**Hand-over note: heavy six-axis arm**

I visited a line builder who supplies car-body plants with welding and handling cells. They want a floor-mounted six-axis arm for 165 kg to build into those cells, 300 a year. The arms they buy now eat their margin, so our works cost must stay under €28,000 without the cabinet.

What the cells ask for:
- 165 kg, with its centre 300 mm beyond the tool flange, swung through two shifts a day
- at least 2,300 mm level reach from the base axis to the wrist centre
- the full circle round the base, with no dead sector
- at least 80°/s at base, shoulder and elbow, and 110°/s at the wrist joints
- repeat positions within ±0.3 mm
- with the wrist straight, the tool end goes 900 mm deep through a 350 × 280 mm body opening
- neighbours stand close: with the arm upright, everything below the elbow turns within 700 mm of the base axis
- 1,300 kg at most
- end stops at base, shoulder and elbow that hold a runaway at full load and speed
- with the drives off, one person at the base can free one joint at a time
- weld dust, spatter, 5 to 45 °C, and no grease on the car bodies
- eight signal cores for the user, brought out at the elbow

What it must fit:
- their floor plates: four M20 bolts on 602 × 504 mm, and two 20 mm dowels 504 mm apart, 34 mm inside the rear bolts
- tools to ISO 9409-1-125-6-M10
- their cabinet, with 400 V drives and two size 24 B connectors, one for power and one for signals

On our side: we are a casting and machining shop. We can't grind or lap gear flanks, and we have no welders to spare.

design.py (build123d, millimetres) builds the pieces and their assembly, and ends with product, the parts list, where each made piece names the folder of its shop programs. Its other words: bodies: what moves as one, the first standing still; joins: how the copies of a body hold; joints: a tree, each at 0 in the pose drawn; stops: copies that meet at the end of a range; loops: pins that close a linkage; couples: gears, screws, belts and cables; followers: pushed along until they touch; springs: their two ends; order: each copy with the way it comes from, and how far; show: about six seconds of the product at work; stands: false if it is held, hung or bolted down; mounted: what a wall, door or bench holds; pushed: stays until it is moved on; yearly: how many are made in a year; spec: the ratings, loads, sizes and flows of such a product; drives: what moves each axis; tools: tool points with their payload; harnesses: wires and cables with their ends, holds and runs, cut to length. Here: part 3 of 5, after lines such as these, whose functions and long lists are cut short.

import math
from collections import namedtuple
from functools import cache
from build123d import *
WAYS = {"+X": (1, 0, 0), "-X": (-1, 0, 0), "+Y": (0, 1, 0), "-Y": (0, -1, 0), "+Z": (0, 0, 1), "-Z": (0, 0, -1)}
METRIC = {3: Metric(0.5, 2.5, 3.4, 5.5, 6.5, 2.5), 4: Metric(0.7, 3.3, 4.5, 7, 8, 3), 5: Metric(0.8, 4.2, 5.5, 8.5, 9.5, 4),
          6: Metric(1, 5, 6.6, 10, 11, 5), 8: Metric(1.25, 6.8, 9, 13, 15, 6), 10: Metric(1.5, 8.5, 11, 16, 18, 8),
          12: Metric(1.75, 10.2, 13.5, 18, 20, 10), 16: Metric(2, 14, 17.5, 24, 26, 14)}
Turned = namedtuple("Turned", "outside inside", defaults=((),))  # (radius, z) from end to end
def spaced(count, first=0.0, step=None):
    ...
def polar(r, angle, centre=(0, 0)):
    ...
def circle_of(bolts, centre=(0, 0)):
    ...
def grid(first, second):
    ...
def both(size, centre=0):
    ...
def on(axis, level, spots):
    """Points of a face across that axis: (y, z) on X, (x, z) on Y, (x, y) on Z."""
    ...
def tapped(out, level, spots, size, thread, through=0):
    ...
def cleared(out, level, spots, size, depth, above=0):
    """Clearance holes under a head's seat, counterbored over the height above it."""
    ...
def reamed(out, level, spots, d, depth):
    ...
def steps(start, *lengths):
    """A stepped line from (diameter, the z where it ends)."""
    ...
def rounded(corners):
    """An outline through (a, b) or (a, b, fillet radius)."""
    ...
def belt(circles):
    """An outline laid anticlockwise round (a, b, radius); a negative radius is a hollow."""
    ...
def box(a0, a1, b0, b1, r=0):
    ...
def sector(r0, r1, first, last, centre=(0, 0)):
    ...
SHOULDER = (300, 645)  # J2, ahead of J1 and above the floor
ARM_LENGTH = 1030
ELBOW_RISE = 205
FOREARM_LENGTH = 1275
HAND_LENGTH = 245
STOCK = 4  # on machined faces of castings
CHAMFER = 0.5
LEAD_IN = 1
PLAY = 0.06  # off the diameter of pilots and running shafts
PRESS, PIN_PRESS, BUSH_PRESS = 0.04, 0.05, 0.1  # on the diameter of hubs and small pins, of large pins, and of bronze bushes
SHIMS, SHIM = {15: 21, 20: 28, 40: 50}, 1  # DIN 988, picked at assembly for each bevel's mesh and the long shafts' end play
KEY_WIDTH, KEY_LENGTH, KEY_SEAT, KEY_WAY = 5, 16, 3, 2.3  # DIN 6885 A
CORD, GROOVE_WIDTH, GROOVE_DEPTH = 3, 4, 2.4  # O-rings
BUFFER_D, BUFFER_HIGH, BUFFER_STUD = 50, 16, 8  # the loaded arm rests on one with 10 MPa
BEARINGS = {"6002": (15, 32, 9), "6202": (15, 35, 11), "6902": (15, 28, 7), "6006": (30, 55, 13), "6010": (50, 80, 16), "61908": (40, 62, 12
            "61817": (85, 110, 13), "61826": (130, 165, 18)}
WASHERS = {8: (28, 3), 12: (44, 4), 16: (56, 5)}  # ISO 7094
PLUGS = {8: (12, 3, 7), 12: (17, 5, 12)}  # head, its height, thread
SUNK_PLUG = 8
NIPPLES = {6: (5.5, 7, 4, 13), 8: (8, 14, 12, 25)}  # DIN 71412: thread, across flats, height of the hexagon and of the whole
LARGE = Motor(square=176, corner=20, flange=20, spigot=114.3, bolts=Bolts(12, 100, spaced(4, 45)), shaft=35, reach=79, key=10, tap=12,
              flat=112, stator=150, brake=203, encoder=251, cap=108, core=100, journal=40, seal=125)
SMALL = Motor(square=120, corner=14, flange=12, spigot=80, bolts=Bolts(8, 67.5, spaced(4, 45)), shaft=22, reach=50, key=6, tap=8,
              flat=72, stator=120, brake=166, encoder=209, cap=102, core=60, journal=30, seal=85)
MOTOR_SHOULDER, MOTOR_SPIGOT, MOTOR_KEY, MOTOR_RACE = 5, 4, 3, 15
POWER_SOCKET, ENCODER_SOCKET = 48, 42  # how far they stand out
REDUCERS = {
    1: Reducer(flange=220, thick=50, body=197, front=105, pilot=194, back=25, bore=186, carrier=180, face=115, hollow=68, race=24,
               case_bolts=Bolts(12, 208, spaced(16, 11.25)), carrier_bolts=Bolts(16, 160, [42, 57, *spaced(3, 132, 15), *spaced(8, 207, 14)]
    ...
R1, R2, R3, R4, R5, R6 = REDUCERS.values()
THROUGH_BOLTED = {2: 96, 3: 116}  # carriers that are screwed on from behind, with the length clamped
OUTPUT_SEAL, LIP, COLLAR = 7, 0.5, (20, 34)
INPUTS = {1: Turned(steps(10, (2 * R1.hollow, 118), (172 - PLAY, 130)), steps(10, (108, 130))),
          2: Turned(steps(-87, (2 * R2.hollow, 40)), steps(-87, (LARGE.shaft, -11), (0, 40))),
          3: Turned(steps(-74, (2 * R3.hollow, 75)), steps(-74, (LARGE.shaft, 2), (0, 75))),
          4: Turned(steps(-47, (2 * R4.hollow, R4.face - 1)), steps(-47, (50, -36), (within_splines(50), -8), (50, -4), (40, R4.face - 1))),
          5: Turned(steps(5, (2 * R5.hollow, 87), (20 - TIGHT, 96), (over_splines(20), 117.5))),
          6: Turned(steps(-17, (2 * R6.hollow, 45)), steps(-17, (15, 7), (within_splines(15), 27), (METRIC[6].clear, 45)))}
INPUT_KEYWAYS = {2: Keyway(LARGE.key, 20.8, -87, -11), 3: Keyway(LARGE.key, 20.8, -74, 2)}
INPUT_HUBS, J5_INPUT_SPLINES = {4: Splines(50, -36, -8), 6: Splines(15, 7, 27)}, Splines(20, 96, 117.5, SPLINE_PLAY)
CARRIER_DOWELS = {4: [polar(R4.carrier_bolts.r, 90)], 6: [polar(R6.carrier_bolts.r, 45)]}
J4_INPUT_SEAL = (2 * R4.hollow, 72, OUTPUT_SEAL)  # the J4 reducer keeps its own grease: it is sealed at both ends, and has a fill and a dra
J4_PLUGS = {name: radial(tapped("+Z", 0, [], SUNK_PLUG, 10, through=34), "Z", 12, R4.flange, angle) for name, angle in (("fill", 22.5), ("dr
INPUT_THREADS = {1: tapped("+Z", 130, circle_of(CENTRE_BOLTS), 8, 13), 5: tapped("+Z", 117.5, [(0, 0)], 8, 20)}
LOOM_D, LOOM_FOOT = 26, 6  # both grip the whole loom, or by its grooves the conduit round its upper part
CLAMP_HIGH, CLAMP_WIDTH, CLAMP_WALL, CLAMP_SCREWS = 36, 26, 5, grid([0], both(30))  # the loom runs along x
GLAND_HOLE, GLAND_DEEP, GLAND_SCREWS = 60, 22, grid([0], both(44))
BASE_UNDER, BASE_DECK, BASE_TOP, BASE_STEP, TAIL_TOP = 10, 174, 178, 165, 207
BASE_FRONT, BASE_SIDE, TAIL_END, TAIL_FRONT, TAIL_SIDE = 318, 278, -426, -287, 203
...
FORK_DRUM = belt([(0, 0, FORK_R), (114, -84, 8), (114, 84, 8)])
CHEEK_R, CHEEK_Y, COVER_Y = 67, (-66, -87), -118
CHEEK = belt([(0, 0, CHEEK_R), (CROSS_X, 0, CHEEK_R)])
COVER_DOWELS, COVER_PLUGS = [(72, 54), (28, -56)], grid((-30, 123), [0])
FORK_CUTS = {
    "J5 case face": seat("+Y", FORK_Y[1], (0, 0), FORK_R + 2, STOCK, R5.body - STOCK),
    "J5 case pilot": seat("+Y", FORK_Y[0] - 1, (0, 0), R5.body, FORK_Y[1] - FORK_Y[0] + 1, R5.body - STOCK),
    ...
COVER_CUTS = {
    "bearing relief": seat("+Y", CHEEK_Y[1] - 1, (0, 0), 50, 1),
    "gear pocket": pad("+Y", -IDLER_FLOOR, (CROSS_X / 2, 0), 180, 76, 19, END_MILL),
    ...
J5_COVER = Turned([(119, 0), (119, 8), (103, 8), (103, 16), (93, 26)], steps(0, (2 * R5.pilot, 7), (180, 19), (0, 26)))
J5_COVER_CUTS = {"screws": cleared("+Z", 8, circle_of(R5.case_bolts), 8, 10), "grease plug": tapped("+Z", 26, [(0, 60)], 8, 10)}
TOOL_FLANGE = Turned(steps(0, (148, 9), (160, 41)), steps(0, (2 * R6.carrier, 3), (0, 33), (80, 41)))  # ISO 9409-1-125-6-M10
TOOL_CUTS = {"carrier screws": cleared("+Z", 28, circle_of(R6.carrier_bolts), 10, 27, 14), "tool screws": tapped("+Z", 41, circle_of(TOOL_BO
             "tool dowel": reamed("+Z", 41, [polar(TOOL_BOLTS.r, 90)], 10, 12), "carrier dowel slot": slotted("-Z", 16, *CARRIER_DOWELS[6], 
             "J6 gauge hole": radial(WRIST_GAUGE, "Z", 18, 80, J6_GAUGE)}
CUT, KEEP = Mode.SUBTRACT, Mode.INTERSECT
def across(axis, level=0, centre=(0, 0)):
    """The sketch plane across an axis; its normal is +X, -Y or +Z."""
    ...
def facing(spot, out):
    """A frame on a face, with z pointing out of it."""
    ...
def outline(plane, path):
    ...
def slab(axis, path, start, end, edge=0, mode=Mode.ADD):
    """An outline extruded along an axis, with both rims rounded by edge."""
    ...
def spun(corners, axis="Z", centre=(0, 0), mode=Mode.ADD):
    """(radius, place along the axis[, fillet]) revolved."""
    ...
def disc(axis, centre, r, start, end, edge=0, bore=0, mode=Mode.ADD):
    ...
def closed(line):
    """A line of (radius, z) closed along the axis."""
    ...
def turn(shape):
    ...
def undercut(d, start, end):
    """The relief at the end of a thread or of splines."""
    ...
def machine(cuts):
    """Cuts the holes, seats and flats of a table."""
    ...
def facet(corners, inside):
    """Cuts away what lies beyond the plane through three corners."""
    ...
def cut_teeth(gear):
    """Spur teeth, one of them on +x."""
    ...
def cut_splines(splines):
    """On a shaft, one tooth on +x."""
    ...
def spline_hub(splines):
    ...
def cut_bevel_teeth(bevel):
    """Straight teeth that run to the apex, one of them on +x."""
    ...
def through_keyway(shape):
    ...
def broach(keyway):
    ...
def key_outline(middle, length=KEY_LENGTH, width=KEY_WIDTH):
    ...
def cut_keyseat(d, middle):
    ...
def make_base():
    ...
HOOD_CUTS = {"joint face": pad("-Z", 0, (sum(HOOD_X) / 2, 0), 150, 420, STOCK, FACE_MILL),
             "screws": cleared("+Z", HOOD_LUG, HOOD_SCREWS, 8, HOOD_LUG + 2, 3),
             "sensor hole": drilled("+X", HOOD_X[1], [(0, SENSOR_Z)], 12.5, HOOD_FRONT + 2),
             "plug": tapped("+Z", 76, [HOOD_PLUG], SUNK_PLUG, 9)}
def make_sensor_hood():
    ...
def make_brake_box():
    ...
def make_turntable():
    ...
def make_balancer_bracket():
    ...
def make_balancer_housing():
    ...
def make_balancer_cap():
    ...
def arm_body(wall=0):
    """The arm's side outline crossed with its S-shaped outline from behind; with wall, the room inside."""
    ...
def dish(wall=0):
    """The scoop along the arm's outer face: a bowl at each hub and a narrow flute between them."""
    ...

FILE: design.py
@cache
def lower_arm_casting():
    with BuildPart() as part:
        add(arm_body())
        with BuildPart(mode=CUT):  # the bevel round the head
            slab("Y", box(-250, 300, 760, 1200), -400, -308)
            loft([outline(across("Y", y), belt([(*ELBOW, ARM_END + grow), (78, 700, 215 + grow)])) for y, grow in ((-300, 7), (-410, -50))], ruled=True, mode=CUT)
        disc("Y", ELBOW, ARM_END + 0.5, ARM_HEAD_Y + STOCK, ARM_HEAD_Y - ARM_BEVEL - 4)
        disc("Y", (0, 0), ARM_FLANGE, ARM_FOOT_Y + STOCK, ARM_FLANGE_Y, edge=4)
        with BuildPart():  # the balancer's forked lug
            slab("Y", LUG, ARM_FOOT_Y - 3, LUG_Y)
            for corners in LUG_FACETS:
                facet(corners, (-CRANK, ARM_FOOT_Y, 0))
            slab("Y", LUG_GAP, *both(LUG_SLOT / 2, BALANCER_Y), mode=CUT)
            disc("Y", (-CRANK, 0), 33, ARM_FOOT_Y + STOCK, ARM_FOOT_Y - 10)
        slab("Y", STRIKER, STOP_Y[1] - 10, -150)
        slab("Y", sector(*J3_BLOCK_R, *J3_STOPS, ELBOW), J3_STOP_Y + BUFFER_D / 2 + 2, -275)
        with BuildPart(mode=CUT):  # the core
            add(arm_body(ARM_WALL))
            slab("X", ARM_ROOM, -300, 300, mode=KEEP)
            add(dish(ARM_WALL), mode=CUT)
            disc("Y", ELBOW, R3.carrier_bolts.r + 18, 0, -400, mode=CUT)
            disc("Y", CORE_HOLES[0], CORE_HOLE_R + 10, CORE_HOLE_FLOORS[0] + 10, -400, mode=CUT)
        add(dish(), mode=CUT)
        slab("Y", LUG_POCKET, *LUG_POCKET_Y, edge=6, mode=CUT)
        for centre, floor in zip(CORE_HOLES, CORE_HOLE_FLOORS):
            disc("Y", centre, CORE_HOLE_R, floor, -400, edge=6, mode=CUT)
        for centre, y in CABLE_PORTS:
            disc("Y", centre, PORT_BOSS, y + STOCK, y - 40, edge=3)
            disc("Y", centre, GLAND_HOLE / 2, y + 10, y - 48, mode=CUT)
        disc("Y", (0, 0), 90, ARM_FOOT_Y + 20, ARM_FOOT_Y - 24, edge=10, mode=CUT)
        disc("Y", ELBOW, 50, ARM_HEAD_Y + 20, ARM_HEAD_Y - 24, edge=10, mode=CUT)
    return part.part


def make_lower_arm():
    with BuildPart() as part:
        add(lower_arm_casting())
        machine(ARM_CUTS)
    return part.part


# ---------------------------------------------------------------- elbow and forearm
def forearm_taper(wall=0):
    """From the elbow's rounded square to the round neck."""
    return loft([outline(across("X", x, AXIS_4), rounded([(side * (wide - wall), end * (high - wall), (top if end > 0 else bottom) - wall)
                                                         for side, end in ((-1, -1), (1, -1), (1, 1), (-1, 1))])) for x, wide, high, top, bottom in FOREARM_ROWS], mode=Mode.PRIVATE)


def elbow_facets(wall=0):
    for side in (1, -1):
        facet([(x - wall, side * (y - wall), z) for x, y, z in ELBOW_FACET], (0, 0, 0))

@cache
def forearm_casting():
    with BuildPart() as part:
        slab("Y", ELBOW_OUTLINE, *both(ELBOW_SIDE + 5))
        slab("X", ELBOW_SECTION, -200, 400, mode=KEEP)
        fillet([e for e in part.edges() if abs(e.center().Y) > 100 and e.center().X > PLATE_X and e.center().Z > 325], 14)
        elbow_facets()
        spun(closed([(ELBOW_R - 1, J3_BOSS_Y, 4), (ELBOW_R - 1, -ELBOW_BAY - 5)]), "Y")
        slab("Y", ELBOW_STOP, ELBOW_STOP_Y, 10 - ELBOW_SIDE, edge=2)
        add(forearm_taper())
        spun(closed(FLARE), "X", AXIS_4)
        slab("Y", box(-200, PLATE_X - STOCK, GUARD_TOP, 400), *both(ELBOW_BAY), mode=CUT)
        with BuildPart(mode=CUT):  # the J3 motor's room, the room for its plugs, and the box ahead of it
            slab("Y", J3_MOTOR_ROOM, -ELBOW_BAY, ELBOW_BOX_END[1])
            slab("Y", ELBOW_ROOM, ELBOW_BOX_END[1], ELBOW_SIDE - 16)
            slab("Y", ELBOW_BOX, -ELBOW_BAY, ELBOW_BOX_END[0], edge=ELBOW_BOX_FILLET)
            for centre, r in ELBOW_BOX_HOLES:
                disc("Y", centre, r, 0, GUARD_END)
            elbow_facets(11)
        slab("Y", ELBOW_DOOR, GUARD_END, 200, mode=CUT)
        slab("Y", CHEEK_RELIEF, GUARD_END, 200, mode=CUT)
        disc("Y", (0, 0), 142, GUARD_END, 200, mode=CUT)
        spun(closed(steps(J3_BOSS_Y - 1, (2 * R3.flange + 4, J3_CASE_Y - STOCK), (2 * (R3.pilot - STOCK), 0))), "Y", mode=CUT)
        # gear case, bulkhead and the hollow of the forearm
        slab("X", GEAR_SUMP, PLATE_X + 28, BULKHEAD_X[0] - 6, edge=8, mode=CUT)
        slab("X", GEAR_CASE, PLATE_X - 20, BULKHEAD_X[0], edge=4, mode=CUT)
        spun(closed(steps(PLATE_X, (ELBOW_SEAL[1], J4_BEARING_X[1] - STOCK), (2 * BULKHEAD_R, ELBOW_FRONT))), "X", AXIS_4, CUT)
        x, wide, high, _, r = FOREARM_ROWS[0]
        with BuildPart(mode=CUT):
            slab("X", box(*both(wide - 17), *both(high - 17, ELBOW_RISE), r), BULKHEAD_X[0] + 14, x + 12, edge=6)
            disc("X", AXIS_4, 54, *BULKHEAD_X, edge=3, mode=CUT)
        add(forearm_taper(FOREARM_WALL), mode=CUT)
        spun(closed(FLARE_ROOM), "X", AXIS_4, CUT)
        disc("X", USER_AT, 24, ELBOW_FRONT - 30, ELBOW_FRONT + 1, mode=CUT)
    return part.part


def make_forearm():
    with BuildPart() as part:
        add(forearm_casting())
        machine(FOREARM_CUTS)
    return part.part


# ---------------------------------------------------------------- wrist
@cache
def wrist_body_casting():
    with BuildPart() as part:
        spun(closed(WRIST_SHAPE), "X")
        slab("Y", WRIST_RIB, -5, 5)
        disc("Y", (0, 0), WRIST_NOSE, TRUNNION_FACE - STOCK, WRIST_DISC_Y[1], edge=6)
        disc("Y", (0, 0), WRIST_DISC, WRIST_DISC_Y[0], WRIST_DISC_Y[1] + STOCK, edge=3)
        disc("Z", WRIST_PLUG, 10, *both(52 + STOCK))
        disc("Z", NECK_PAD, 8, *both(WRIST_NECK + NECK_PAD_HIGH), edge=0.5)
        spun(closed([(33, WRIST_BACK - 10), (33, -186), (WRIST_ROOM - 1, -180), (WRIST_ROOM - 1, 0)]), "X", mode=CUT)
        spun(closed([(21, -70), (21, -36), (WRIST_ROOM, -36, 3), (WRIST_ROOM, 80)]), "Y", mode=CUT)
    return part.part


def make_wrist_body():
    with BuildPart() as part:
        add(wrist_body_casting())
        machine(WRIST_CUTS)
    return part.part


@cache
def wrist_fork_casting():
    with BuildPart() as part:
        disc("X", (0, 0), FORK_RING, FORK_RING_X, J6_CASE_X + STOCK, edge=3)
        slab("X", box(20, 100, -62, 62, 8), FORK_RING_X + 1, J6_CASE_X - 2, edge=3)
        spun(closed([(52, CHEEK_Y[0] - 5), (52, -30, 10), (34, 0, 10), (34, 30, 20)]), "Y", (CROSS_X - 3, 0))
        disc("Y", (0, 0), WRIST_NOSE + 3, TRUNNION_FACE - 3, FORK_Y[0], mode=CUT)
        for side in (1, -1):  # scallops that clear the neck at both ends of the bend
            with Locations(facing((0, 0, 0), on("Y", 0, [polar(1, side * (180 - J5_RANGE))])[0])):
                Cylinder(WRIST_NECK + 3.5, 250, align=(Align.CENTER, Align.CENTER, Align.MIN), mode=CUT)
        slab("Y", FORK_DRUM, FORK_Y[0], FORK_Y[1] - 2, edge=4)
        disc("Y", (0, 0), FORK_R - 1, FORK_Y[1] - 10, FORK_Y[1] + STOCK)
        slab("Y", CHEEK, CHEEK_Y[0], CHEEK_Y[1] - STOCK, edge=3)
        split(bisect_by=across("X", J6_CASE_X + STOCK), keep=Keep.BOTTOM)
        split(bisect_by=across("Y", CHEEK_Y[1] - STOCK), keep=Keep.BOTTOM)
        disc("Y", (0, 0), R5.body - STOCK, FORK_Y[0] - 1, 150, mode=CUT)
        disc("Y", (0, 0), 51, CHEEK_Y[0], TRUNNION_FACE, mode=CUT)
        disc("Y", (0, 0), 56, CHEEK_Y[0] - 2, CHEEK_Y[0] + 4)  # the seal's shoulder
        disc("Y", (0, 0), TRUNNION_WAY - STOCK, -100, TRUNNION_FACE, mode=CUT)
        disc("Y", (CROSS_X, 0), 21, -100, -10, mode=CUT)
        disc("X", (0, 0), FORK_ROOM, CROSS_X + 3, 180, edge=3, mode=CUT)
    return part.part


def make_wrist_fork():
    with BuildPart() as part:
        add(wrist_fork_casting())
        machine(FORK_CUTS)
    return part.part


def make_side_cover():
    with BuildPart() as part:
        slab("Y", CHEEK, CHEEK_Y[1], COVER_Y)
        chamfer(part.faces().sort_by(Axis.Y)[0].edges(), 2 * LEAD_IN)
        machine(COVER_CUTS)
    return part.part


# ---------------------------------------------------------------- turned pieces
def turned(shape, cuts=None):
    with BuildPart() as part:
        turn(shape)
        if cuts:
            machine(cuts)
    return part.part


def make_slide_pin():
    return turned(SLIDE_PIN)


def make_crush_sleeve():
    with BuildPart() as part:
        turn(SLEEVE)
        undercut(*SLEEVE_RELIEF)
    return part.part


def make_tube_liner():
    return turned(TUBE_LINER)


def make_cable_tube():
    return turned(CABLE_TUBE, {"screws": TUBE_SCREWS})


def make_sensor_dog():
    return turned(DOG)


def make_pivot_pin():
    with BuildPart() as part:
        turn(PIVOT_PIN)
        undercut(*PIN_GROOVE)
    return part.part


def make_pivot_bush():
    return turned(PIVOT_BUSH, {"grease hole": BUSH_GREASE_HOLE})


def make_guide_bush():
    return turned(GUIDE_BUSH)


def make_balancer_rod():
    with BuildPart() as part:
        turn(ROD)
        undercut(*ROD_RELIEF)
    return part.part


def make_spring_seat():
    return turned(SPRING_SEAT)


def make_balancer_lid():
    return turned(BALANCER_LID, {"screws": LID_SCREWS})


def make_eye_pin():
    return turned(EYE_PIN, EYE_PIN_CUTS)


def make_j3_motor_plate():
    return turned(J3_PLATE, J3_PLATE_CUTS)


def make_neck_cartridge():
    return turned(NECK_CARTRIDGE, {"screws": NECK_SCREWS})


def make_neck_spacer():
    return turned(NECK_SPACER)


def make_cross_cartridge():
    return turned(CROSS_CARTRIDGE, {"screws": CROSS_SCREWS})


def make_bearing_spacer():
    return turned(BEARING_SPACER)


def make_idler_pin():
    return turned(IDLER_PIN)


def make_thrust_pin():
    return turned(THRUST_PIN)


def make_j5_cover():
    return turned(J5_COVER, J5_COVER_CUTS)


def make_tool_flange():
    return turned(TOOL_FLANGE, TOOL_CUTS)


def make_shaft_coupling():
    with BuildPart() as part:
        turn(COUPLING)
        spline_hub(COUPLING_HUB)
    return part.part


def long_shaft(axis):
    with BuildPart() as part:
        turn(SHAFTS[axis])
        for splines, neck in zip((REAR_SPLINES[axis], FRONT_SPLINES[axis]), SHAFT_NECKS[axis]):
            undercut(*neck)
            cut_splines(splines)
    return part.part


def make_j4_shaft():
    return long_shaft(4)


def make_j5_shaft():
    return long_shaft(5)


def make_j6_shaft():
    return long_shaft(6)


def coil_spring(size):
    with BuildPart() as part:
        disc("Z", (0, 0), size["outer"] / 2, 0, SPRING_LENGTH, bore=size["outer"] / 2 - size["wire"])
    return part.part


def make_outer_spring():
    return coil_spring(SPRINGS["outer"])


def make_middle_spring():
    return coil_spring(SPRINGS["middle"])


def make_inner_spring():
    return coil_spring(SPRINGS["inner"])


# ---------------------------------------------------------------- gears
def spur_gear(blank, teeth, keyway=None, hub=None):
    with BuildPart() as part:
        turn(blank)
        cut_teeth(teeth)
        if keyway:
            broach(keyway)
        if hub:
            spline_hub(hub)
    return part.part


def make_j1_centre_gear():
    with BuildPart() as part:
        turn(CENTRE_GEAR)
        machine({"screws": CENTRE_SCREWS, "tooling holes": CENTRE_TOOLING})
        cut_teeth(CENTRE_TEETH)
    return part.part


def make_j1_pinion():
    return spur_gear(J1_PINION, J1_TEETH, J1_KEYWAY)


def make_j4_pinion():
    return spur_gear(PINIONS[4], PINION_TEETH[4], PINION_KEYWAYS[4])


def make_j5_pinion():
    return spur_gear(PINIONS[5], PINION_TEETH[5], PINION_KEYWAYS[5])


def make_j6_pinion():
    return spur_gear(PINIONS[6], PINION_TEETH[6], PINION_KEYWAYS[6])


def make_j4_gear():
    return spur_gear(WHEELS[4], WHEEL_TEETH[4], hub=WHEEL_HUBS[4])


def make_j5_gear():
    return spur_gear(WHEELS[5], WHEEL_TEETH[5], hub=WHEEL_HUBS[5])


def make_j6_gear():
    return spur_gear(WHEELS[6], WHEEL_TEETH[6], hub=WHEEL_HUBS[6])


def make_side_gear():
    return spur_gear(SPUR, SPUR_TEETH, through_keyway(SPUR))


def make_idler_gear():
    return spur_gear(IDLER, SPUR_TEETH)


def make_j5_bevel_pinion():
    with BuildPart() as part:
        turn(J5_BEVEL_PINION)
        cut_bevel_teeth(LARGE_BEVEL)
        spline_hub(J5_PINION_HUB)
    return part.part


def make_j5_bevel_wheel():
    with BuildPart() as part:
        turn(J5_BEVEL_WHEEL)
        cut_bevel_teeth(LARGE_BEVEL)
        spline_hub(J5_WHEEL_HUB)
    return part.part


def make_j6_bevel_wheel():
    with BuildPart() as part:
        turn(J6_BEVEL_WHEEL)
        undercut(*J6_WHEEL_NECK)
        machine({"end screw": J6_WHEEL_HOLE})
        cut_splines(J6_WHEEL_SPLINES)
        cut_bevel_teeth(SMALL_BEVEL)
    return part.part


def make_j6_bevel_pinion():
    with BuildPart() as part:
        turn(J6_BEVEL_PINION)
        undercut(*J6_PINION_NECK)
        cut_splines(J6_PINION_SPLINES)
        cut_bevel_teeth(SMALL_BEVEL)
    return part.part


def make_cross_pinion():
    with BuildPart() as part:
        turn(CROSS_PINION)
        undercut(*CROSS_RELIEF)
        cut_bevel_teeth(SMALL_BEVEL)
        cut_keyseat(BEARINGS["6202"][0], CROSS_KEY)
    return part.part


# ---------------------------------------------------------------- milled and sheet pieces, boards
def make_rod_eye():
    with BuildPart() as part:
        slab("Y", EYE, *both(EYE_WIDTH / 2))
        machine(EYE_CUTS)
    return part.part


def make_stop_post():
    with BuildPart() as part:
        slab("X", POST, POST_FOOT[0], POST_X[1])
        machine(POST_CUTS)
    return part.part


def make_stop_slide():
    with BuildPart() as part:
        slab("X", SLIDE, SLIDE_X[0], POST_X[1])
        machine(SLIDE_CUTS)
    return part.part


def make_j1_striker():
    with BuildPart() as part:
        slab("Z", J1_STRIKER, 0, J1_STRIKER_THICK)
        machine(J1_STRIKER_CUTS)
    return part.part


def make_wrist_motor_plate():
    with BuildPart() as part:
        slab("Z", PLATE, 0, PLATE_THICK)
        machine(PLATE_CUTS)
    return part.part


def pierce(holes, plane=Plane.XY):
    """Round holes through a sheet, from {diameter: places}."""
    for d, spots in holes.items():
        with Locations(plane), Locations(*spots):
            Hole(d / 2, 2 * PANEL_SHEET)


def make_connector_panel():
    with BuildPart() as part:
        slab("Z", PANEL, 0, PANEL_SHEET)
        for window in PANEL_WINDOWS:
            slab("Z", window, 0, PANEL_SHEET, mode=CUT)
        pierce(PANEL_HOLES)
    return part.part


def make_user_plate():
    with BuildPart() as part:
        slab("Z", USER_PLATE, 0, PANEL_SHEET)
        pierce(USER_HOLES)
    return part.part


def make_cable_pan():
    with BuildPart() as part:
        slab("Z", PAN, 0, PAN_SHEET)
        pierce({METRIC[6].clear: PAN_SCREWS})
    return part.part


def make_hand_cover():
    with BuildPart() as part:
        slab("Z", HAND_COVER, 0, PANEL_SHEET)
        pierce({METRIC[6].clear: HAND_SCREWS})
    return part.part


def bare_board(size, holes, pegs):
    with BuildPart() as part:
        Box(*size, BOARD, align=(Align.CENTER, Align.CENTER, Align.MIN))
        pierce({3.2: holes, **pegs})
    return part.part


def make_battery_board():
    return bare_board(BATTERY_BOARD, BATTERY_BOARD_HOLES, CELL_PEGS)


def make_brake_board():
    return bare_board(BRAKE_BOARD, BRAKE_BOARD_HOLES, {})


# ---------------------------------------------------------------- bought servo motors: sockets toward +x
def motor_outline(m):
    side, flat = m.square / 2, m.flat / 2
    corner = [(side, flat, 3), (flat + 8, flat, 3), (flat, flat + 8, 3), (flat, side, 3)]
    return rounded([(*polar(b, turn + 90, polar(a, turn)), r) for turn in spaced(4) for a, b, r in corner])


def motor_bearings(m):
    return -MOTOR_RACE - 2, -m.stator


def socket_mouths(m):
    """Power with brake, and encoder."""
    return (m.square / 2 + POWER_SOCKET, 0, -(m.stator + m.brake) / 2), (m.cap / 2 + ENCODER_SOCKET, 0, -(m.brake + m.encoder) / 2)


def add_socket(mouth, d, foot):
    x, _, z = mouth
    slab("X", box(*both(d / 2 + 4), *both(d / 2 + 4, z), 4), foot - 8, foot + 14)
    spun([(0, foot), (d / 2, foot), (d / 2, x, 1), (d / 2 - 3, x), (d / 2 - 3, x - 12), (d / 2 - 5, x - 12), (d / 2 - 5, x - 1), (0, x - 1)], "X", (0, z))


def o_ring_groove(bore, face):
    inner, outer = both(GROOVE_WIDTH / 2, (bore + CORD) / 2)
    disc("Z", (0, 0), outer, face - GROOVE_DEPTH, face + 1, bore=inner, mode=CUT)


def make_motor_stator(m):
    with BuildPart() as part:
        slab("Z", box(*both(m.square / 2), *both(m.square / 2), m.corner), -m.flange, 0)
        slab("Z", motor_outline(m), -m.stator, -m.flange)
        disc("Z", (0, 0), (m.spigot - PLAY) / 2, -2, MOTOR_SPIGOT, edge=CHAMFER)
        front, rear = motor_bearings(m)
        spun(closed(steps(rear, (1.8 * m.journal, rear + MOTOR_RACE), (m.core + 2, front), (1.8 * m.journal, front + MOTOR_RACE), (m.journal + 0.1, MOTOR_SPIGOT))), mode=CUT)
        o_ring_groove(m.seal, 0)
        machine({"screws": cleared("-Z", -m.flange, circle_of(m.bolts), m.bolts.size, m.flange + 1)})
    return part.part


def make_motor_rotor(m):
    front, rear = motor_bearings(m)
    with BuildPart() as part:
        turn(Turned(steps(12 - m.encoder, (m.core / 2, 15 - m.encoder), (12, -m.stator - 20), (m.core, -m.stator - 12), (m.journal, rear + MOTOR_RACE + 0.1),
                          (m.journal + 6, rear + MOTOR_RACE + 6), (m.core, front - 6), (m.journal + 6, front - 0.1), (m.journal, MOTOR_SHOULDER), (m.shaft, m.reach))))
        slab("X", key_outline((m.reach + MOTOR_SHOULDER) / 2, m.reach - 14, m.key), m.shaft / 2 - 4, m.shaft / 2 + MOTOR_KEY)
        machine({"end screw": motor_thread(m)})
    return part.part

def motor_thread(m):
    return tapped("+Z", m.reach, [(0, 0)], m.tap, 2.5 * m.tap)


def make_motor_bearing(m):
    return turned(Turned(steps(0, (1.8 * m.journal, MOTOR_RACE)), steps(0, (m.journal + PLAY, MOTOR_RACE))))


def make_motor_brake(m):
    with BuildPart() as part:
        slab("Z", motor_outline(m), -m.brake, -m.stator)
        add_socket(socket_mouths(m)[0], 30, m.square / 2)
        spun(closed(steps(-m.brake, (14, -m.stator - 20.2), (m.core + 2, -m.stator - 11.8), (m.journal + 2, -m.stator))), mode=CUT)
    return part.part


def make_motor_encoder(m):
    with BuildPart() as part:
        if m is LARGE:
            slab("Z", box(*both(m.cap / 2), *both(m.cap / 2), 6), -m.encoder, -m.brake)
        else:
            disc("Z", (0, 0), m.cap / 2, -m.encoder, -m.brake)
        fillet(part.faces().sort_by(Axis.Z)[0].edges(), 2)
        add_socket(socket_mouths(m)[1], 24, m.cap / 2)
        disc("Z", (0, 0), m.cap / 2 - 12, 4 - m.encoder, -m.brake, mode=CUT)
    return part.part


# ---------------------------------------------------------------- bought cycloidal reducers
def main_bearings(r):
    """Where the two angular-contact bearings begin."""
    return 9 - r.back + OUTPUT_SEAL * (r is R4), r.face - 22 - r.race


def case_holes(axis):
    r = REDUCERS[axis]
    spots, size = circle_of(r.case_bolts), r.case_bolts.size
    if axis in THROUGH_BOLTED:
        plate = {"motor plate": tapped("-Z", -r.back, circle_of(J3_PLATE_BOLTS), 6, 16)} if r is R3 else {}
        return {"screws": tapped("-Z", 0, spots, size, 25), **plate}
    sunk = size + 1 if r is R1 else 0
    return {"screws": cleared("+Z", r.thick - sunk, spots, size, r.thick - sunk + 1, r.front), **(J4_PLUGS if r is R4 else {})}


def carrier_holes(axis):
    r = REDUCERS[axis]
    spots, size = circle_of(r.carrier_bolts), r.carrier_bolts.size
    if axis in THROUGH_BOLTED:
        return cleared("-Z", r.face - THROUGH_BOLTED[axis], spots, size, THROUGH_BOLTED[axis] + 1, 30)
    return tapped("+Z", r.face, spots, size, 2 * size)


def make_reducer_case(axis):
    r = REDUCERS[axis]
    rear, front = main_bearings(r)
    return turned(Turned(steps(-r.back, (2 * r.pilot - PLAY, 0), (2 * r.flange, r.thick), (2 * r.body - PLAY, r.front)),
                         steps(-r.back, (2 * r.bore, rear + r.race), (2 * r.bore - 0.6 * r.race, front), (2 * r.bore, r.front))), case_holes(axis))


def make_reducer_carrier(axis):
    r = REDUCERS[axis]
    rear, front = main_bearings(r)
    journal = 2 * r.bore - 1.5 * r.race - PLAY
    with BuildPart() as part:
        turn(Turned(steps(5 - r.back, (2 * r.carrier, rear - PLAY), (journal, front + r.race + PLAY), (2 * r.carrier - PLAY, r.face)),
                    steps(5 - r.back, (2 * r.hollow + PLAY, COLLAR[0] - 0.1), (2 * r.hollow + 9, COLLAR[1] + 0.1), (2 * r.hollow + PLAY, r.face))))
        o_ring_groove(r.seal, r.face)
        machine({"screws": carrier_holes(axis), "dowel": reamed("+Z", r.face, CARRIER_DOWELS.get(axis, []), 8, 12)})
        if r is R4:
            for z in (5 - r.back, r.face - OUTPUT_SEAL - 2):
                disc("Z", (0, 0), J4_INPUT_SEAL[1] / 2, z, z + OUTPUT_SEAL + 2, mode=CUT)
    return part.part


def make_main_bearing(axis):
    r = REDUCERS[axis]
    return turned(Turned(steps(0, (2 * r.bore, r.race)), steps(0, (2 * r.bore - 1.5 * r.race, r.race))))


def make_reducer_input(axis):
    with BuildPart() as part:
        turn(INPUTS[axis])
        disc("Z", (0, 0), REDUCERS[axis].hollow + 4, *COLLAR, bore=REDUCERS[axis].hollow - 1)
        if axis in INPUT_KEYWAYS:
            broach(INPUT_KEYWAYS[axis])
        if axis in INPUT_HUBS:
            spline_hub(INPUT_HUBS[axis])
        if axis == 5:
            cut_splines(J5_INPUT_SPLINES)
        if axis in INPUT_THREADS:
            machine({"screws": INPUT_THREADS[axis]})
    return part.part


# ---------------------------------------------------------------- standard parts
def make_lip_seal(d, outer, width):
    """Its open side, which faces the grease, is on z = 0."""
    wall, back = min(1.2, (outer - d) / 8), min(1.5, width / 3)
    with BuildPart() as part:
        spun([(d / 2 - LIP * wall / 1.2, 1), (d / 2 + wall, 0), (d / 2 + wall + 0.4, width - back), (outer / 2 - wall, width - back), (outer / 2 - wall, 0),
              ((outer + PRESS) / 2, 0), ((outer + PRESS) / 2, width), (d / 2 + 0.4, width)])
    return part.part


def make_steady_bush(d, outer, length):
    return turned(Turned(steps(0, (outer + PRESS, length)), steps(0, (d, length))))


def make_shim(d):
    return turned(Turned(steps(-SHIM, (SHIMS[d], 0)), steps(-SHIM, (d + 0.1, 0))))


def make_o_ring(bore, cord=CORD):
    with BuildPart() as part:
        Torus((bore + cord) / 2, cord / 2)
    return part.part


def make_bearing_ring(size, which):
    """The balls and their cage are drawn with the outer ring."""
    d, outer, width = BEARINGS[size]
    shoulder, groove = d / 2 + 0.16 * (outer - d), d / 2 + 0.1 * (outer - d)
    gap = 0.05 * (which == "outer")
    near, far = both(width / 5 - gap, width / 2)
    race = [(r + gap, z) for r, z in steps(0, (2 * shoulder, near), (2 * groove, far), (2 * shoulder, width))]
    with BuildPart() as part:
        rim = outer / 2 if gap else d / 2
        spun([(rim, 0), *race, (rim, width)])
        if which == "outer":
            for z in (0, width):
                disc("Z", (0, 0), (outer - 0.3 * (outer - d)) / 2, *both(0.3, z), mode=CUT)
    return part.part


def hexagon(across_flats, start, end, mode=Mode.ADD):
    slab("Z", rounded([polar(across_flats / math.sqrt(3), angle) for angle in spaced(6)]), start, end, mode=mode)


@cache
def make_screw(size, length):
    m = METRIC[size]
    with BuildPart() as part:
        spun(closed([(size / 2 - 0.5, -length), (size / 2, 0.5 - length), (size / 2, 0), (m.head / 2, 0), (m.head / 2, 0.9 * size), (m.head / 2 - 0.09 * size, size)]))
        hexagon(m.key, 0.45 * size, size, CUT)
    return part.part


def make_screw_plug(size):
    head, high, length = PLUGS[size]
    with BuildPart() as part:
        turn(Turned(steps(-length, (size, 0), (head, high))))
        hexagon(size / 2, high - size / 2, high, CUT)
    return part.part


def make_sunk_plug():
    with BuildPart() as part:
        turn(Turned(steps(-SUNK_PLUG, (SUNK_PLUG, 0))))
        hexagon(SUNK_PLUG / 2, -3, 0, CUT)
    return part.part


def make_nut(size, across_flats, high):
    with BuildPart() as part:
        hexagon(across_flats, 0, high)
        Hole(size / 2)
    return part.part


def make_lock_nut():
    d, _, outer, high = LOCK_NUT
    with BuildPart() as part:
        spun([(d / 2, 0), (d / 2 + 3.5, 0), (outer / 2, 3), (outer / 2, high), (d / 2, high)])
        with PolarLocations(outer / 2, 4):
            Box(5, 6, 3 * high, mode=CUT)
    return part.part


def make_earth_lock_washer():
    with BuildPart() as part:
        disc("Z", (0, 0), 4.4, 0, EARTH_WASHER, bore=3.2)
        with PolarLocations(4.8, 8):
            Box(1.4, 2, EARTH_WASHER, align=(Align.CENTER, Align.CENTER, Align.MIN))
    return part.part


def make_washer(size):
    outer, high = WASHERS[size]
    with BuildPart() as part:
        disc("Z", (0, 0), outer / 2, 0, high, bore=METRIC[size].clear / 2)
    return part.part


def make_dowel(d, length):
    return turned(Turned([(d / 2 - 1, 0), (d / 2, 1), (d / 2, length - 1), (d / 2 - 1, length)]))


def make_key():
    with BuildPart() as part:
        slab("X", key_outline(0), 0, KEY_WIDTH)
    return part.part


def make_standoff():
    with BuildPart() as part:
        disc("Z", (0, 0), STANDOFF_D / 2, 0, STANDOFF, bore=1.5)
    return part.part


def make_buffer():
    with BuildPart() as part:
        spun(closed([(BUFFER_STUD / 2, -11), (BUFFER_STUD / 2, 0), (BUFFER_D / 2, 0), (BUFFER_D / 2, BUFFER_HIGH, 3), (1, BUFFER_HIGH)]))
    return part.part


def make_grease_nipple(size):
    length, across_flats, hexagon_top, top = NIPPLES[size]
    with BuildPart() as part:
        spun(closed([(size / 2, -length), (size / 2, top - 9), (2.6, top - 6), (3.4, top - 3, 2), (2, top)]))
        hexagon(across_flats, 0, hexagon_top)
    return part.part


def make_panel_socket():
    """Its housing and insert are drawn as one, flush and without the locking levers"""
    with BuildPart() as part:
        slab("Z", box(*both(SOCKET_FLANGE[0] / 2), *both(SOCKET_FLANGE[1] / 2), 5), -PANEL_SHEET, 0)
        slab("Z", box(*both(SOCKET_BODY[0] / 2 - 0.5), *both(SOCKET_BODY[1] / 2 - 0.5), 4), 0, SOCKET_DEEP)
        for mouth in ((-PANEL_SHEET, 6), (SOCKET_DEEP - 1, SOCKET_DEEP)):
            slab("Z", box(*both(SOCKET_BODY[0] / 2 - 4), *both(SOCKET_BODY[1] / 2 - 4), 2), *mouth, mode=CUT)
        pierce({METRIC[4].clear: SOCKET_SCREWS})
    return part.part


def make_button(size):
    with BuildPart() as part:
        spun(closed([(size / 2, -BUTTON_LENGTH), (size / 2, 0), (size / 2 + 1.5, 0), (size / 2 + 1, 1.5), (size / 2 - 1.5, 1.5), (size / 2 - 1.5, 0.5), (size / 2 - 2, 1)]))
    return part.part


def make_cable_clamp():
    """Its lid and rubber insert are drawn shut, in one with the foot"""
    with BuildPart() as part:
        slab("Z", box(*both(CLAMP_WIDTH / 2), *both(CLAMP_SCREWS[1][1] + 8), 8), 0, LOOM_FOOT)
        slab("X", belt([(-16, 1, 0), (16, 1, 0), (0, CLAMP_HIGH, LOOM_D / 2 + CLAMP_WALL)]), *both(CLAMP_WIDTH / 2))
        disc("X", (0, CLAMP_HIGH), LOOM_D / 2, *both(CLAMP_WIDTH), mode=CUT)
        fillet([e for e in part.edges().filter_by(GeomType.CIRCLE) if abs(e.radius - LOOM_D / 2) < 0.01], 2)
        machine({"screws": cleared("+Z", LOOM_FOOT, CLAMP_SCREWS, 6, LOOM_FOOT + 1)})
    return part.part


def make_cable_gland():
    """Its two halves and rubber insert are drawn as one"""
    with BuildPart() as part:
        ears = [(*spot, 10) for spot in GLAND_SCREWS]
        slab("Z", belt([ears[0], (0, 0, GLAND_HOLE / 2 + 6), ears[1], (0, 0, GLAND_HOLE / 2 + 6)]), 0, LOOM_FOOT)
        disc("Z", (0, 0), GLAND_HOLE / 2 - 1, -GLAND_DEEP, 0)
        disc("Z", (0, 0), LOOM_D / 2, -GLAND_DEEP, LOOM_FOOT, mode=CUT)
        fillet([e for e in part.edges().filter_by(GeomType.CIRCLE) if abs(e.radius - LOOM_D / 2) < 0.01], 4)
        machine({"screws": cleared("+Z", LOOM_FOOT, GLAND_SCREWS, 6, LOOM_FOOT + 1)})
    return part.part


def make_sensor():
    return turned(Turned(steps(-SENSOR_LENGTH, (12, 0))))


# ---------------------------------------------------------------- where things sit
def frame(origin, x, z):
    return Plane(origin, WAYS[x], WAYS[z]).location


def up(z):
    return Pos(0, 0, z)


def spots_of(place, holes):
    return [place * facing(spot, holes.out).location for spot in holes.spots]


def heads(place, out, level, spots):
    return [place * facing(spot, out).location for spot in on(out, level, spots)]


def meshed(driver, driver_teeth, place, teeth, contact):
    """The place, turned about its own axis until a gap meets the driver's tooth at the point of contact."""
    def phase(at):
        x, y, _ = (at.inverse() * Pos(contact)).position
        return math.degrees(math.atan2(y, x)), (at * Pos(-y, x)).position - at.position
    (first, way), (second, other_way) = phase(driver), phase(place)
    share = 0.5 + math.copysign(1, way.dot(other_way)) * first * driver_teeth / 360
    return place * Rot(0, 0, (second - share * 360 / teeth) % (360 / teeth))


def spur_mesh(driver, driver_gear, place, gear):
    x, y, _ = (driver.inverse() * place).position
    contact = driver * Pos(Vector(x, y).normalized() * driver_gear.module * driver_gear.teeth / 2)
    return meshed(driver, driver_gear.teeth, place, gear.teeth, contact.position)


def mitre_mesh(driver, place, bevel):
    return meshed(driver, bevel.teeth, place, bevel.teeth, place.position + driver.z_axis.direction + place.z_axis.direction)


def keyed_to(place, gear):
    return Plane(place.position, gear.x_axis.direction, place.z_axis.direction).location


def holder_on(place, out, level, spot, angle):
    return place * Plane(on(out, level, [spot])[0], on(out, 0, [polar(1, angle)])[0], WAYS[out]).location


FLOOR = Location()
ARM_AT = Pos(SHOULDER[0], 0, SHOULDER[1])
FOREARM_AT = ARM_AT * up(ARM_LENGTH)
WRIST_AT = FOREARM_AT * Pos(FOREARM_LENGTH, 0, ELBOW_RISE)
BALANCER_AT = Pos(PIVOT[0], BALANCER_Y, PIVOT[1])
ROD_AT, EYE_AT = BALANCER_AT * across("X").location, BALANCER_AT * Pos(EYE_X, 0, 0)
LID_AT = BALANCER_AT * facing((CAN_X[0], 0, 0), "-X").location
EYE_PIN_AT = ARM_AT * facing(ARM_CUTS["pin head seat"].at, "+Y").location
HOOD_AT, PANEL_AT = up(TAIL_TOP), across("X", TAIL_END - PANEL_SHEET).location
SENSOR_AT = HOOD_AT * across("X", SENSOR_TIP, (0, SENSOR_Z)).location
USER_PLATE_AT = FOREARM_AT * across("X", ELBOW_FRONT).location
ROUND_SOCKETS = [PANEL_AT * Pos(*ROUND_SOCKET_AT) * Rot(180, 0, 0), USER_PLATE_AT * Pos(*USER_AT, PANEL_SHEET)]
SLIDE_AT, J1_STRIKER_AT = Pos(0, -SLIDE_TRAVEL, 0), up(TABLE_UNDER) * Rot(0, 0, 180)
HAND_COVER_AT = across("Y", HAND_FACE + PANEL_SHEET).location
BOARDS_AT = [PANEL_AT * Pos(*BATTERY_BOARD_AT, STANDOFF), frame((BULKHEAD_FACE - STANDOFF, *BRAKE_BOARD_AT), "-Y", "-X")]
BUTTONS_AT = {n: across("Y", BUTTON_FACE, spot).location for n, spot in BUTTONS.items()}
PLATE_AT, J3_PLATE_AT = FOREARM_AT * across("X", MOTOR_X).location, FOREARM_AT * across("Y", J3_MOTOR_Y).location
SHAFT_AT = FOREARM_AT * across("X", 0, AXIS_4).location
NECK_AT = WRIST_AT * frame((0, 0, 0), "+Y", "-X")
CARTRIDGES_AT = [WRIST_AT * across("Y", 0, (x, 0)).location for x in (0, CROSS_X)]
IDLER_PIN_AT = WRIST_AT * across("Y", 0, (CROSS_X / 2, 0)).location
J5_COVER_AT = WRIST_AT * facing((0, J5_CASE_Y, 0), "+Y").location
FLANGE_AT = WRIST_AT * across("X", HAND_LENGTH - TOOL_FLANGE.outside[-1][1]).location
REDUCER_AT = {1: up(BASE_TOP), 2: ARM_AT * across("Y", J2_CASE_Y).location, 3: FOREARM_AT * across("Y", J3_CASE_Y).location,
              4: SHAFT_AT * up(FOREARM_END), 5: WRIST_AT * across("Y", J5_CASE_Y).location, 6: WRIST_AT * across("X", J6_CASE_X).location}
MOTOR_AT = {1: frame((*J1_MOTOR_AT, J1_MOTOR_Z), "-X", "-Z"), 2: ARM_AT * frame((0, J2_MOTOR_Y, 0), "-Z", "-Y"), 3: J3_PLATE_AT,
            **{n: FOREARM_AT * frame((MOTOR_X, *spot), "+Y" if spot[0] > 0 else "-Z", "+X") for n, spot in WRIST_MOTORS.items()}}
MOTORS = {n: LARGE if n <= 3 else SMALL for n in MOTOR_AT}
MAIN_AXES, WRIST_AXES = (1, 2, 3), (4, 5, 6)
PINION_AT = {1: spur_mesh(up(CENTRE_GEAR_Z), CENTRE_TEETH, MOTOR_AT[1] * up(MOTOR_SHOULDER), J1_TEETH),
             **{n: spur_mesh(SHAFT_AT, WHEEL_TEETH[n], MOTOR_AT[n] * up(MOTOR_SHOULDER), PINION_TEETH[n]) for n in WRIST_AXES}}
ROTOR_AT = {n: keyed_to(place, PINION_AT.get(n, place)) for n, place in MOTOR_AT.items()}
J5_WHEEL_AT = mitre_mesh(NECK_AT, WRIST_AT * frame((0, 0, 0), "+X", "+Y"), LARGE_BEVEL)
REAR_CROSS_AT = mitre_mesh(NECK_AT, CARTRIDGES_AT[0], SMALL_BEVEL)
IDLER_AT = spur_mesh(REAR_CROSS_AT, SPUR_TEETH, IDLER_PIN_AT, SPUR_TEETH)
CROSS_AT = [REAR_CROSS_AT, spur_mesh(IDLER_AT, SPUR_TEETH, CARTRIDGES_AT[1], SPUR_TEETH)]
J6_WHEEL_AT = mitre_mesh(CROSS_AT[1], WRIST_AT * across("X", CROSS_X).location, SMALL_BEVEL)
INPUT_AT = {n: keyed_to(REDUCER_AT[n], mate) for n, mate in {1: FLOOR, 2: ROTOR_AT[2], 3: ROTOR_AT[3], 4: SHAFT_AT, 5: J5_WHEEL_AT, 6: J6_WHEEL_AT}.items()}
CLAMPS_AT = [holder_on(FLOOR, "+Y", WALL_Y[1], *WALL_CLAMP), holder_on(FLOOR, "+Y", DRUM_Y[1], *DRUM_CLAMP), holder_on(FOREARM_AT, "+Y", ELBOW_SIDE, *ELBOW_CLAMP)]
GLANDS_AT = [holder_on(FLOOR, "-X", BULKHEAD_FACE, *BASE_GLAND), *[holder_on(ARM_AT, "+Y", y, centre, 0) for centre, y in CABLE_PORTS]]
HOLDERS = {"clamp": (CLAMPS_AT, CLAMP_SCREWS, ("turntable", "turntable", "forearm")), "gland": (GLANDS_AT, GLAND_SCREWS, ("base", "lower arm", "lower arm"))}
KEYS_AT = [at * Pos(BEARINGS["6202"][0] / 2 - KEY_SEAT, 0, CROSS_KEY) for at in CROSS_AT]
BEARINGS_AT = {"61826": [up(J1_BEARING_Z)], "6010": [SHAFT_AT * up(J4_BEARING_X[0])], "6006": [SHAFT_AT * up(WHEELS[5].outside[-1][1])],
               "61817": [CARTRIDGES_AT[0] * up(-CHEEK_Y[1] - BEARINGS["61817"][2])],
               "61908": [NECK_AT * up(z) for z in NECK_BEARINGS], "6902": [*[IDLER_PIN_AT * up(z) for z in IDLER_BEARINGS], SHAFT_AT * up(WHEELS[6].inside[0][1])],
               "6202": [SHAFT_AT * up(WHEELS[5].inside[0][1]), *[at * up(z) for at in CARTRIDGES_AT for z in CROSS_BEARINGS], NECK_AT * up(INNER_BEARINGS[0])],
               "6002": [NECK_AT * up(INNER_BEARINGS[1])]}
SPACERS_AT = [*[BEARINGS_AT["6002"][0] * up(-k * SPACER_LENGTH) for k in (2, 1)], *[at * up(-SPACER_LENGTH) for at in BEARINGS_AT["6202"][2::2]]]
SHIMS_AT = {15: [BEARINGS_AT["6202"][0], *[at * up(CROSS_BEARINGS[0]) for at in (NECK_AT, *CROSS_AT, J6_WHEEL_AT)], IDLER_PIN_AT * up(IDLER_FLOOR)],
            20: [J5_WHEEL_AT * up(J5_BEVEL_WHEEL.outside[-1][1] + SHIM)], 40: BEARINGS_AT["61908"][:1]}
DOWELS_AT = [*heads(PLATE_AT, "+Z", PLATE_THICK - 12, PLATE_DOWELS), *heads(WRIST_AT, "+Y", CHEEK_Y[1] - 12, COVER_DOWELS),
             *[REDUCER_AT[n] * Pos(*spot, REDUCERS[n].face - 12) for n, (spot,) in CARRIER_DOWELS.items()], EYE_PIN_AT * Pos(*EYE_PIN_DOWEL, -6)]
WASHERS_AT = {12: [PINION_AT[1] * up(J1_KEYWAY.end)], 16: [EYE_PIN_AT * up(EYE_PIN_LENGTH)],
              8: [*[PINION_AT[n] * up(PINION_KEYWAYS[n].end) for n in WRIST_AXES], J5_WHEEL_AT * up(LARGE_BEVEL.front) * Rot(180, 0, 0)]}
HARD_WASHERS_AT = spots_of(FOREARM_AT, FOREARM_CUTS["J3 screw seats"])
PLUGS_AT = {12: [*spots_of(FLOOR, TURNTABLE_CUTS["J1 grease plug"]), *[facing(spot, "+Y").location for spot in on("Y", J2_MOTOR_Y, DRUM_PLUGS)],
                 *spots_of(BALANCER_AT, CAN_CUTS["grease plug"]), *spots_of(FLOOR, BASE_CUTS["J1 drain"]),
                 *[at for name in GEAR_PLUGS for at in spots_of(FOREARM_AT, FOREARM_CUTS["grease " + name])]],
            8: [*spots_of(WRIST_AT, WRIST_CUTS["fill plug"]), *spots_of(WRIST_AT, WRIST_CUTS["drain plug"]),
                *spots_of(WRIST_AT, COVER_CUTS["grease plugs"]), *spots_of(J5_COVER_AT, J5_COVER_CUTS["grease plug"]),
                *spots_of(J3_PLATE_AT, J3_PLATE_CUTS["grease plugs"]), *spots_of(FLOOR, FIXTURE_HOLES)]}
SUNK_PLUGS_AT = [at * up(-CHAMFER) for place, holes in [(HOOD_AT, HOOD_CUTS["plug"]), *grid([REDUCER_AT[4]], J4_PLUGS.values()),
                                                        *[(WRIST_AT, FORK_CUTS["J6 grease " + name]) for name in GEAR_PLUGS]] for at in spots_of(place, holes)]
EARTHS_AT = [*heads(FLOOR, "-X", BULKHEAD_FACE, EARTH_SCREWS), ARM_AT * facing(ARM_CUTS["earth screw"].spots[0], "+Y").location]
BUFFERS_AT = [spots_of(at, cuts[end + " buffer"])[0] for at, cuts in ((FLOOR, TURNTABLE_CUTS), (ARM_AT, ARM_CUTS)) for end in ("front", "rear")]


def on_washer(size, k=0):
    return [WASHERS_AT[size][k] * up(WASHERS[size][1])]


# Every screw, nut and plug goes in with thread locker, which also seals it; flat joint faces round a grease room get flange sealant.
SCREWED = {  # every screwed joint: size, length, the body that carries it, and the seats of its heads; ISO 4762, grade 12.9
    "cable tube": (6, 20, "base", spots_of(up(TUBE_SEAT), TUBE_SCREWS)),
    "J1 case": (12, 60, "base", spots_of(REDUCER_AT[1], case_holes(1)["screws"])),
    "panel": (6, 12, "base", heads(PANEL_AT, "-Z", -EARTH_WASHER, PANEL_SCREWS)),
    "sockets": (4, 10, "base", heads(PANEL_AT, "-Z", -PANEL_SHEET, SOCKET_HOLES)),
    "battery board": (3, 6, "base", heads(BOARDS_AT[0], "+Z", BOARD, BATTERY_BOARD_HOLES)),
    "brake board": (3, 16, "base", heads(BOARDS_AT[1], "+Z", BOARD, BRAKE_BOARD_HOLES)),
    "cable pan": (6, 12, "base", heads(FLOOR, "-Z", BASE_UNDER - PAN_SHEET, PAN_SCREWS)),
    "hand cover": (6, 12, "base", heads(HAND_COVER_AT, "-Z", 0, HAND_SCREWS)),
    "stop post": (12, 35, "base", heads(FLOOR, "+Z", POST_FOOT[1], POST_SCREWS)),

    "brake box": (6, 16, "base", spots_of(FLOOR, BOX_CUTS["ear screws"])),
    "sensor hood": (8, 20, "base", spots_of(HOOD_AT, HOOD_CUTS["screws"])),
    **{f"{body} earth": (6, 12, body, [at * up(EARTH_WASHER + EARTH_LUG) for at in places]) for body, places in (("base", EARTHS_AT[:2]), ("lower arm", EARTHS_AT[2:]))},
    **{f"cable {kind} {k + 1}": (6, 16, body, heads(at, "+Z", LOOM_FOOT, spots)) for kind, (places, spots, bodies) in HOLDERS.items() for k, (at, body) in enumerate(zip(places, bodies))},
    "centre gear": (8, 25, "J1 input", spots_of(up(CENTRE_GEAR_Z), CENTRE_SCREWS)),
    "J1 pinion": (12, 80, "J1 rotor", on_washer(12)),
    "J1 carrier": (16, 90, "turntable", spots_of(FLOOR, TURNTABLE_CUTS["carrier screws"])),
    "J1 striker": (8, 45, "turntable", spots_of(J1_STRIKER_AT, J1_STRIKER_CUTS["screws"])),
    "dogs": (10, 65, "turntable", heads(up(TABLE_UNDER - DOG.outside[-1][1]), "-Z", DOG.inside[1][1], DOGS)),
    "J2 case": (12, 110, "turntable", spots_of(FLOOR, TURNTABLE_CUTS["J2 case screws"])),
    "balancer bracket": (16, 55, "turntable", heads(FLOOR, "+Y", UPSTAND_Y, BRACKET_BOLTS)),
    **{f"J{n} motor": (m.bolts.size, 40 if m is LARGE else 25, "turntable" if n < 3 else "forearm", heads(MOTOR_AT[n], "-Z", -m.flange, circle_of(m.bolts)))
       for n, m in MOTORS.items()},
    "balancer cap": (10, 35, "balancer", spots_of(BALANCER_AT, CAP_CUTS["screws"])),
    "balancer lid": (6, 16, "balancer", spots_of(LID_AT, LID_SCREWS)),
    "J2 carrier": (16, 120, "lower arm", spots_of(REDUCER_AT[2], carrier_holes(2))),
    "J3 carrier": (16, 140, "lower arm", spots_of(REDUCER_AT[3], carrier_holes(3))),
    "eye pin": (16, 30, "lower arm", on_washer(16)),
    "J3 case": (12, 50, "forearm", [at * up(HARD_WASHER.outside[-1][1]) for at in HARD_WASHERS_AT]),
    "J3 motor plate": (6, 30, "forearm", spots_of(J3_PLATE_AT, J3_PLATE_CUTS["screws"])),
    "wrist motor plate": (8, 20, "forearm", spots_of(PLATE_AT, PLATE_CUTS["screws"])),
    "user plate": (4, 10, "forearm", heads(USER_PLATE_AT, "+Z", PANEL_SHEET, USER_SCREWS)),
    "J4 case": (8, 40, "forearm", spots_of(REDUCER_AT[4], case_holes(4)["screws"])),
    **{f"J{n} pinion": (8, length, f"J{n} rotor", on_washer(8, n - 4)) for n, length in zip(WRIST_AXES, (70, 45, 20))},
    "J4 carrier": (8, 35, "wrist", heads(WRIST_AT, "+X", WRIST_SEATS, circle_of(R4.carrier_bolts))),
    "neck cartridge": (5, 12, "wrist", spots_of(NECK_AT, NECK_SCREWS)),
    "trunnion": (6, 35, "wrist", spots_of(CARTRIDGES_AT[0], CROSS_SCREWS)),
    "J5 carrier": (8, 35, "wrist", spots_of(WRIST_AT, WRIST_CUTS["J5 carrier screws"])),
    "J5 bevel wheel": (8, 20, "J5 input", on_washer(8, 3)),
    "J5 case": (8, 40, "fork", spots_of(J5_COVER_AT, J5_COVER_CUTS["screws"])),
    "front cartridge": (6, 35, "fork", spots_of(CARTRIDGES_AT[1], CROSS_SCREWS)),
    "side cover": (5, 30, "fork", spots_of(WRIST_AT, COVER_CUTS["screws"])),
    "J6 case": (6, 35, "fork", spots_of(REDUCER_AT[6], case_holes(6)["screws"])),
    "J6 bevel wheel": (6, 30, "J6 input", [INPUT_AT[6] * up(INPUTS[6].outside[-1][1])]),
    "tool flange": (10, 40, "flange", spots_of(FLANGE_AT, TOOL_CUTS["carrier screws"]))}


def screws_of(size, length):
    return [at * make_screw(size, length) for joint in SCREWED.values() if joint[:2] == (size, length) for at in joint[3]]


def each(places, piece):
    return [at * piece for at in places]


def rings(size, which):
    return each(BEARINGS_AT[size], make_bearing_ring(size, which))


def bearings_in(axis):
    return each([REDUCER_AT[axis] * up(z) for z in main_bearings(REDUCERS[axis])], make_main_bearing(axis))


def seals_in(axis):
    r = REDUCERS[axis]
    rear = [up(6 - r.back + OUTPUT_SEAL) * Rot(180, 0, 0)] if r is R4 else []
    return each([REDUCER_AT[axis] * at for at in (up(r.front - OUTPUT_SEAL), *rear)], make_lip_seal(2 * r.carrier, 2 * r.bore, OUTPUT_SEAL))


def carrier_rings(*axes):
    return each([REDUCER_AT[n] * up(REDUCERS[n].face - GROOVE_DEPTH / 2) for n in axes], make_o_ring(REDUCERS[axes[0]].seal))


if __name__ == "__main__":
    assembly = Compound(children=[
        FLOOR * make_base(),  # Base-1
        FLOOR * make_stop_post(),  # Stop post-1
        SLIDE_AT * make_stop_slide(),  # Stop slide-1
        *each(heads(SLIDE_AT, "-X", SLIDE_X[1], SLIDE_PINS), make_slide_pin()),  # Slide pin
        *each([*heads(FLOOR, "+Y", -POST_ROOM, [SLEEVE_AT]), *heads(FLOOR, "-Y", POST_ROOM, [SLEEVE_AT])], make_crush_sleeve()),  # Crush sleeve
        up(TUBE_SEAT) * make_cable_tube(),  # Cable tube-1
        up(TUBE_SEAT) * make_tube_liner(),  # Tube liner-1
        HAND_COVER_AT * make_hand_cover(),  # Hand cover-1
        PANEL_AT * make_connector_panel(),  # Connector panel-1
        HOOD_AT * make_sensor_hood(),  # Sensor hood-1
        FLOOR * make_brake_box(),  # Brake box-1
        up(BASE_UNDER - PAN_SHEET) * make_cable_pan(),  # Cable pan-1
        BOARDS_AT[0] * make_battery_board(),  # Battery board-1
        BOARDS_AT[1] * make_brake_board(),  # Brake board-1
        up(CENTRE_GEAR_Z) * make_j1_centre_gear(),  # J1 centre gear-1
        PINION_AT[1] * make_j1_pinion(),  # J1 pinion-1
        FLOOR * make_turntable(),  # Turntable-1
        J1_STRIKER_AT * make_j1_striker(),  # J1 striker-1
        *each([Pos(*spot, TABLE_UNDER - DOG.outside[-1][1]) for spot in DOGS], make_sensor_dog()),  # Sensor dog
        FLOOR * make_balancer_bracket(),  # Balancer bracket-1
        *each([facing(TURNTABLE_CUTS["pivot head seat"].at, "-Y"), facing(BRACKET_CUTS["pivot head seat"].at, "+Y")], make_pivot_pin()),  # Pivot pin
        BALANCER_AT * make_balancer_housing(),  # Balancer housing-1
        BALANCER_AT * make_balancer_cap(),  # Balancer cap-1
        LID_AT * make_balancer_lid(),  # Balancer lid-1
        *each([at * frame((0, side * y, 0), "+Z", out) for at, y in ((BALANCER_AT, TRUNNION_Y), (EYE_AT, EYE_WIDTH / 2))
               for side, out in ((1, "-Y"), (-1, "+Y"))], make_pivot_bush()),  # Pivot bush
        ROD_AT * up(GUIDE_X) * make_guide_bush(),  # Guide bush-1
        ROD_AT * make_balancer_rod(),  # Balancer rod-1
        ROD_AT * up(SEAT_X) * make_spring_seat(),  # Spring seat-1
        ROD_AT * up(SPRING_X["outer"]) * make_outer_spring(),  # Outer spring-1
        ROD_AT * up(SPRING_X["middle"]) * make_middle_spring(),  # Middle spring-1
        ROD_AT * up(SPRING_X["inner"]) * make_inner_spring(),  # Inner spring-1
        EYE_AT * make_rod_eye(),  # Rod eye-1
        EYE_PIN_AT * make_eye_pin(),  # Eye pin-1
        ARM_AT * make_lower_arm(),  # Lower arm-1
        FOREARM_AT * make_forearm(),  # Forearm-1
        J3_PLATE_AT * make_j3_motor_plate(),  # J3 motor plate-1
        PLATE_AT * make_wrist_motor_plate(),  # Wrist motor plate-1
        SHAFT_AT * make_thrust_pin(),  # Thrust pin-1
        USER_PLATE_AT * make_user_plate(),  # User plate-1
        PINION_AT[4] * make_j4_pinion(),  # J4 pinion-1
        SHAFT_AT * make_j4_gear(),  # J4 gear-1
        SHAFT_AT * make_j4_shaft(),  # J4 shaft-1
        PINION_AT[5] * make_j5_pinion(),  # J5 pinion-1
        SHAFT_AT * make_j5_gear(),  # J5 gear-1
        SHAFT_AT * make_j5_shaft(),  # J5 shaft-1
        PINION_AT[6] * make_j6_pinion(),  # J6 pinion-1
        SHAFT_AT * make_j6_gear(),  # J6 gear-1
        SHAFT_AT * make_j6_shaft(),  # J6 shaft-1
        WRIST_AT * make_wrist_body(),  # Wrist body-1
        NECK_AT * make_neck_cartridge(),  # Neck cartridge-1
        NECK_AT * make_neck_spacer(),  # Neck spacer-1
        NECK_AT * make_j5_bevel_pinion(),  # J5 bevel pinion-1
        NECK_AT * make_j6_bevel_pinion(),  # J6 bevel pinion-1
        *each(SPACERS_AT, make_bearing_spacer()),  # Bearing spacer
        NECK_AT * make_shaft_coupling(),  # Shaft coupling-1
        J5_WHEEL_AT * make_j5_bevel_wheel(),  # J5 bevel wheel-1
        WRIST_AT * make_wrist_fork(),  # Wrist fork-1
        J5_COVER_AT * make_j5_cover(),  # J5 cover-1
        *each(CARTRIDGES_AT, make_cross_cartridge()),  # Cross cartridge
        *each(CROSS_AT, make_cross_pinion()),  # Cross pinion
        *each(CROSS_AT, make_side_gear()),  # Side gear
        IDLER_AT * make_idler_gear(),  # Idler gear-1
        IDLER_PIN_AT * make_idler_pin(),  # Idler pin-1
        WRIST_AT * make_side_cover(),  # Side cover-1
        J6_WHEEL_AT * make_j6_bevel_wheel(),  # J6 bevel wheel-1
        FLANGE_AT * make_tool_flange(),  # Tool flange-1
        *each([MOTOR_AT[n] for n in MAIN_AXES], make_motor_stator(LARGE)),  # Large motor stator
        *each([ROTOR_AT[n] for n in MAIN_AXES], make_motor_rotor(LARGE)),  # Large motor rotor
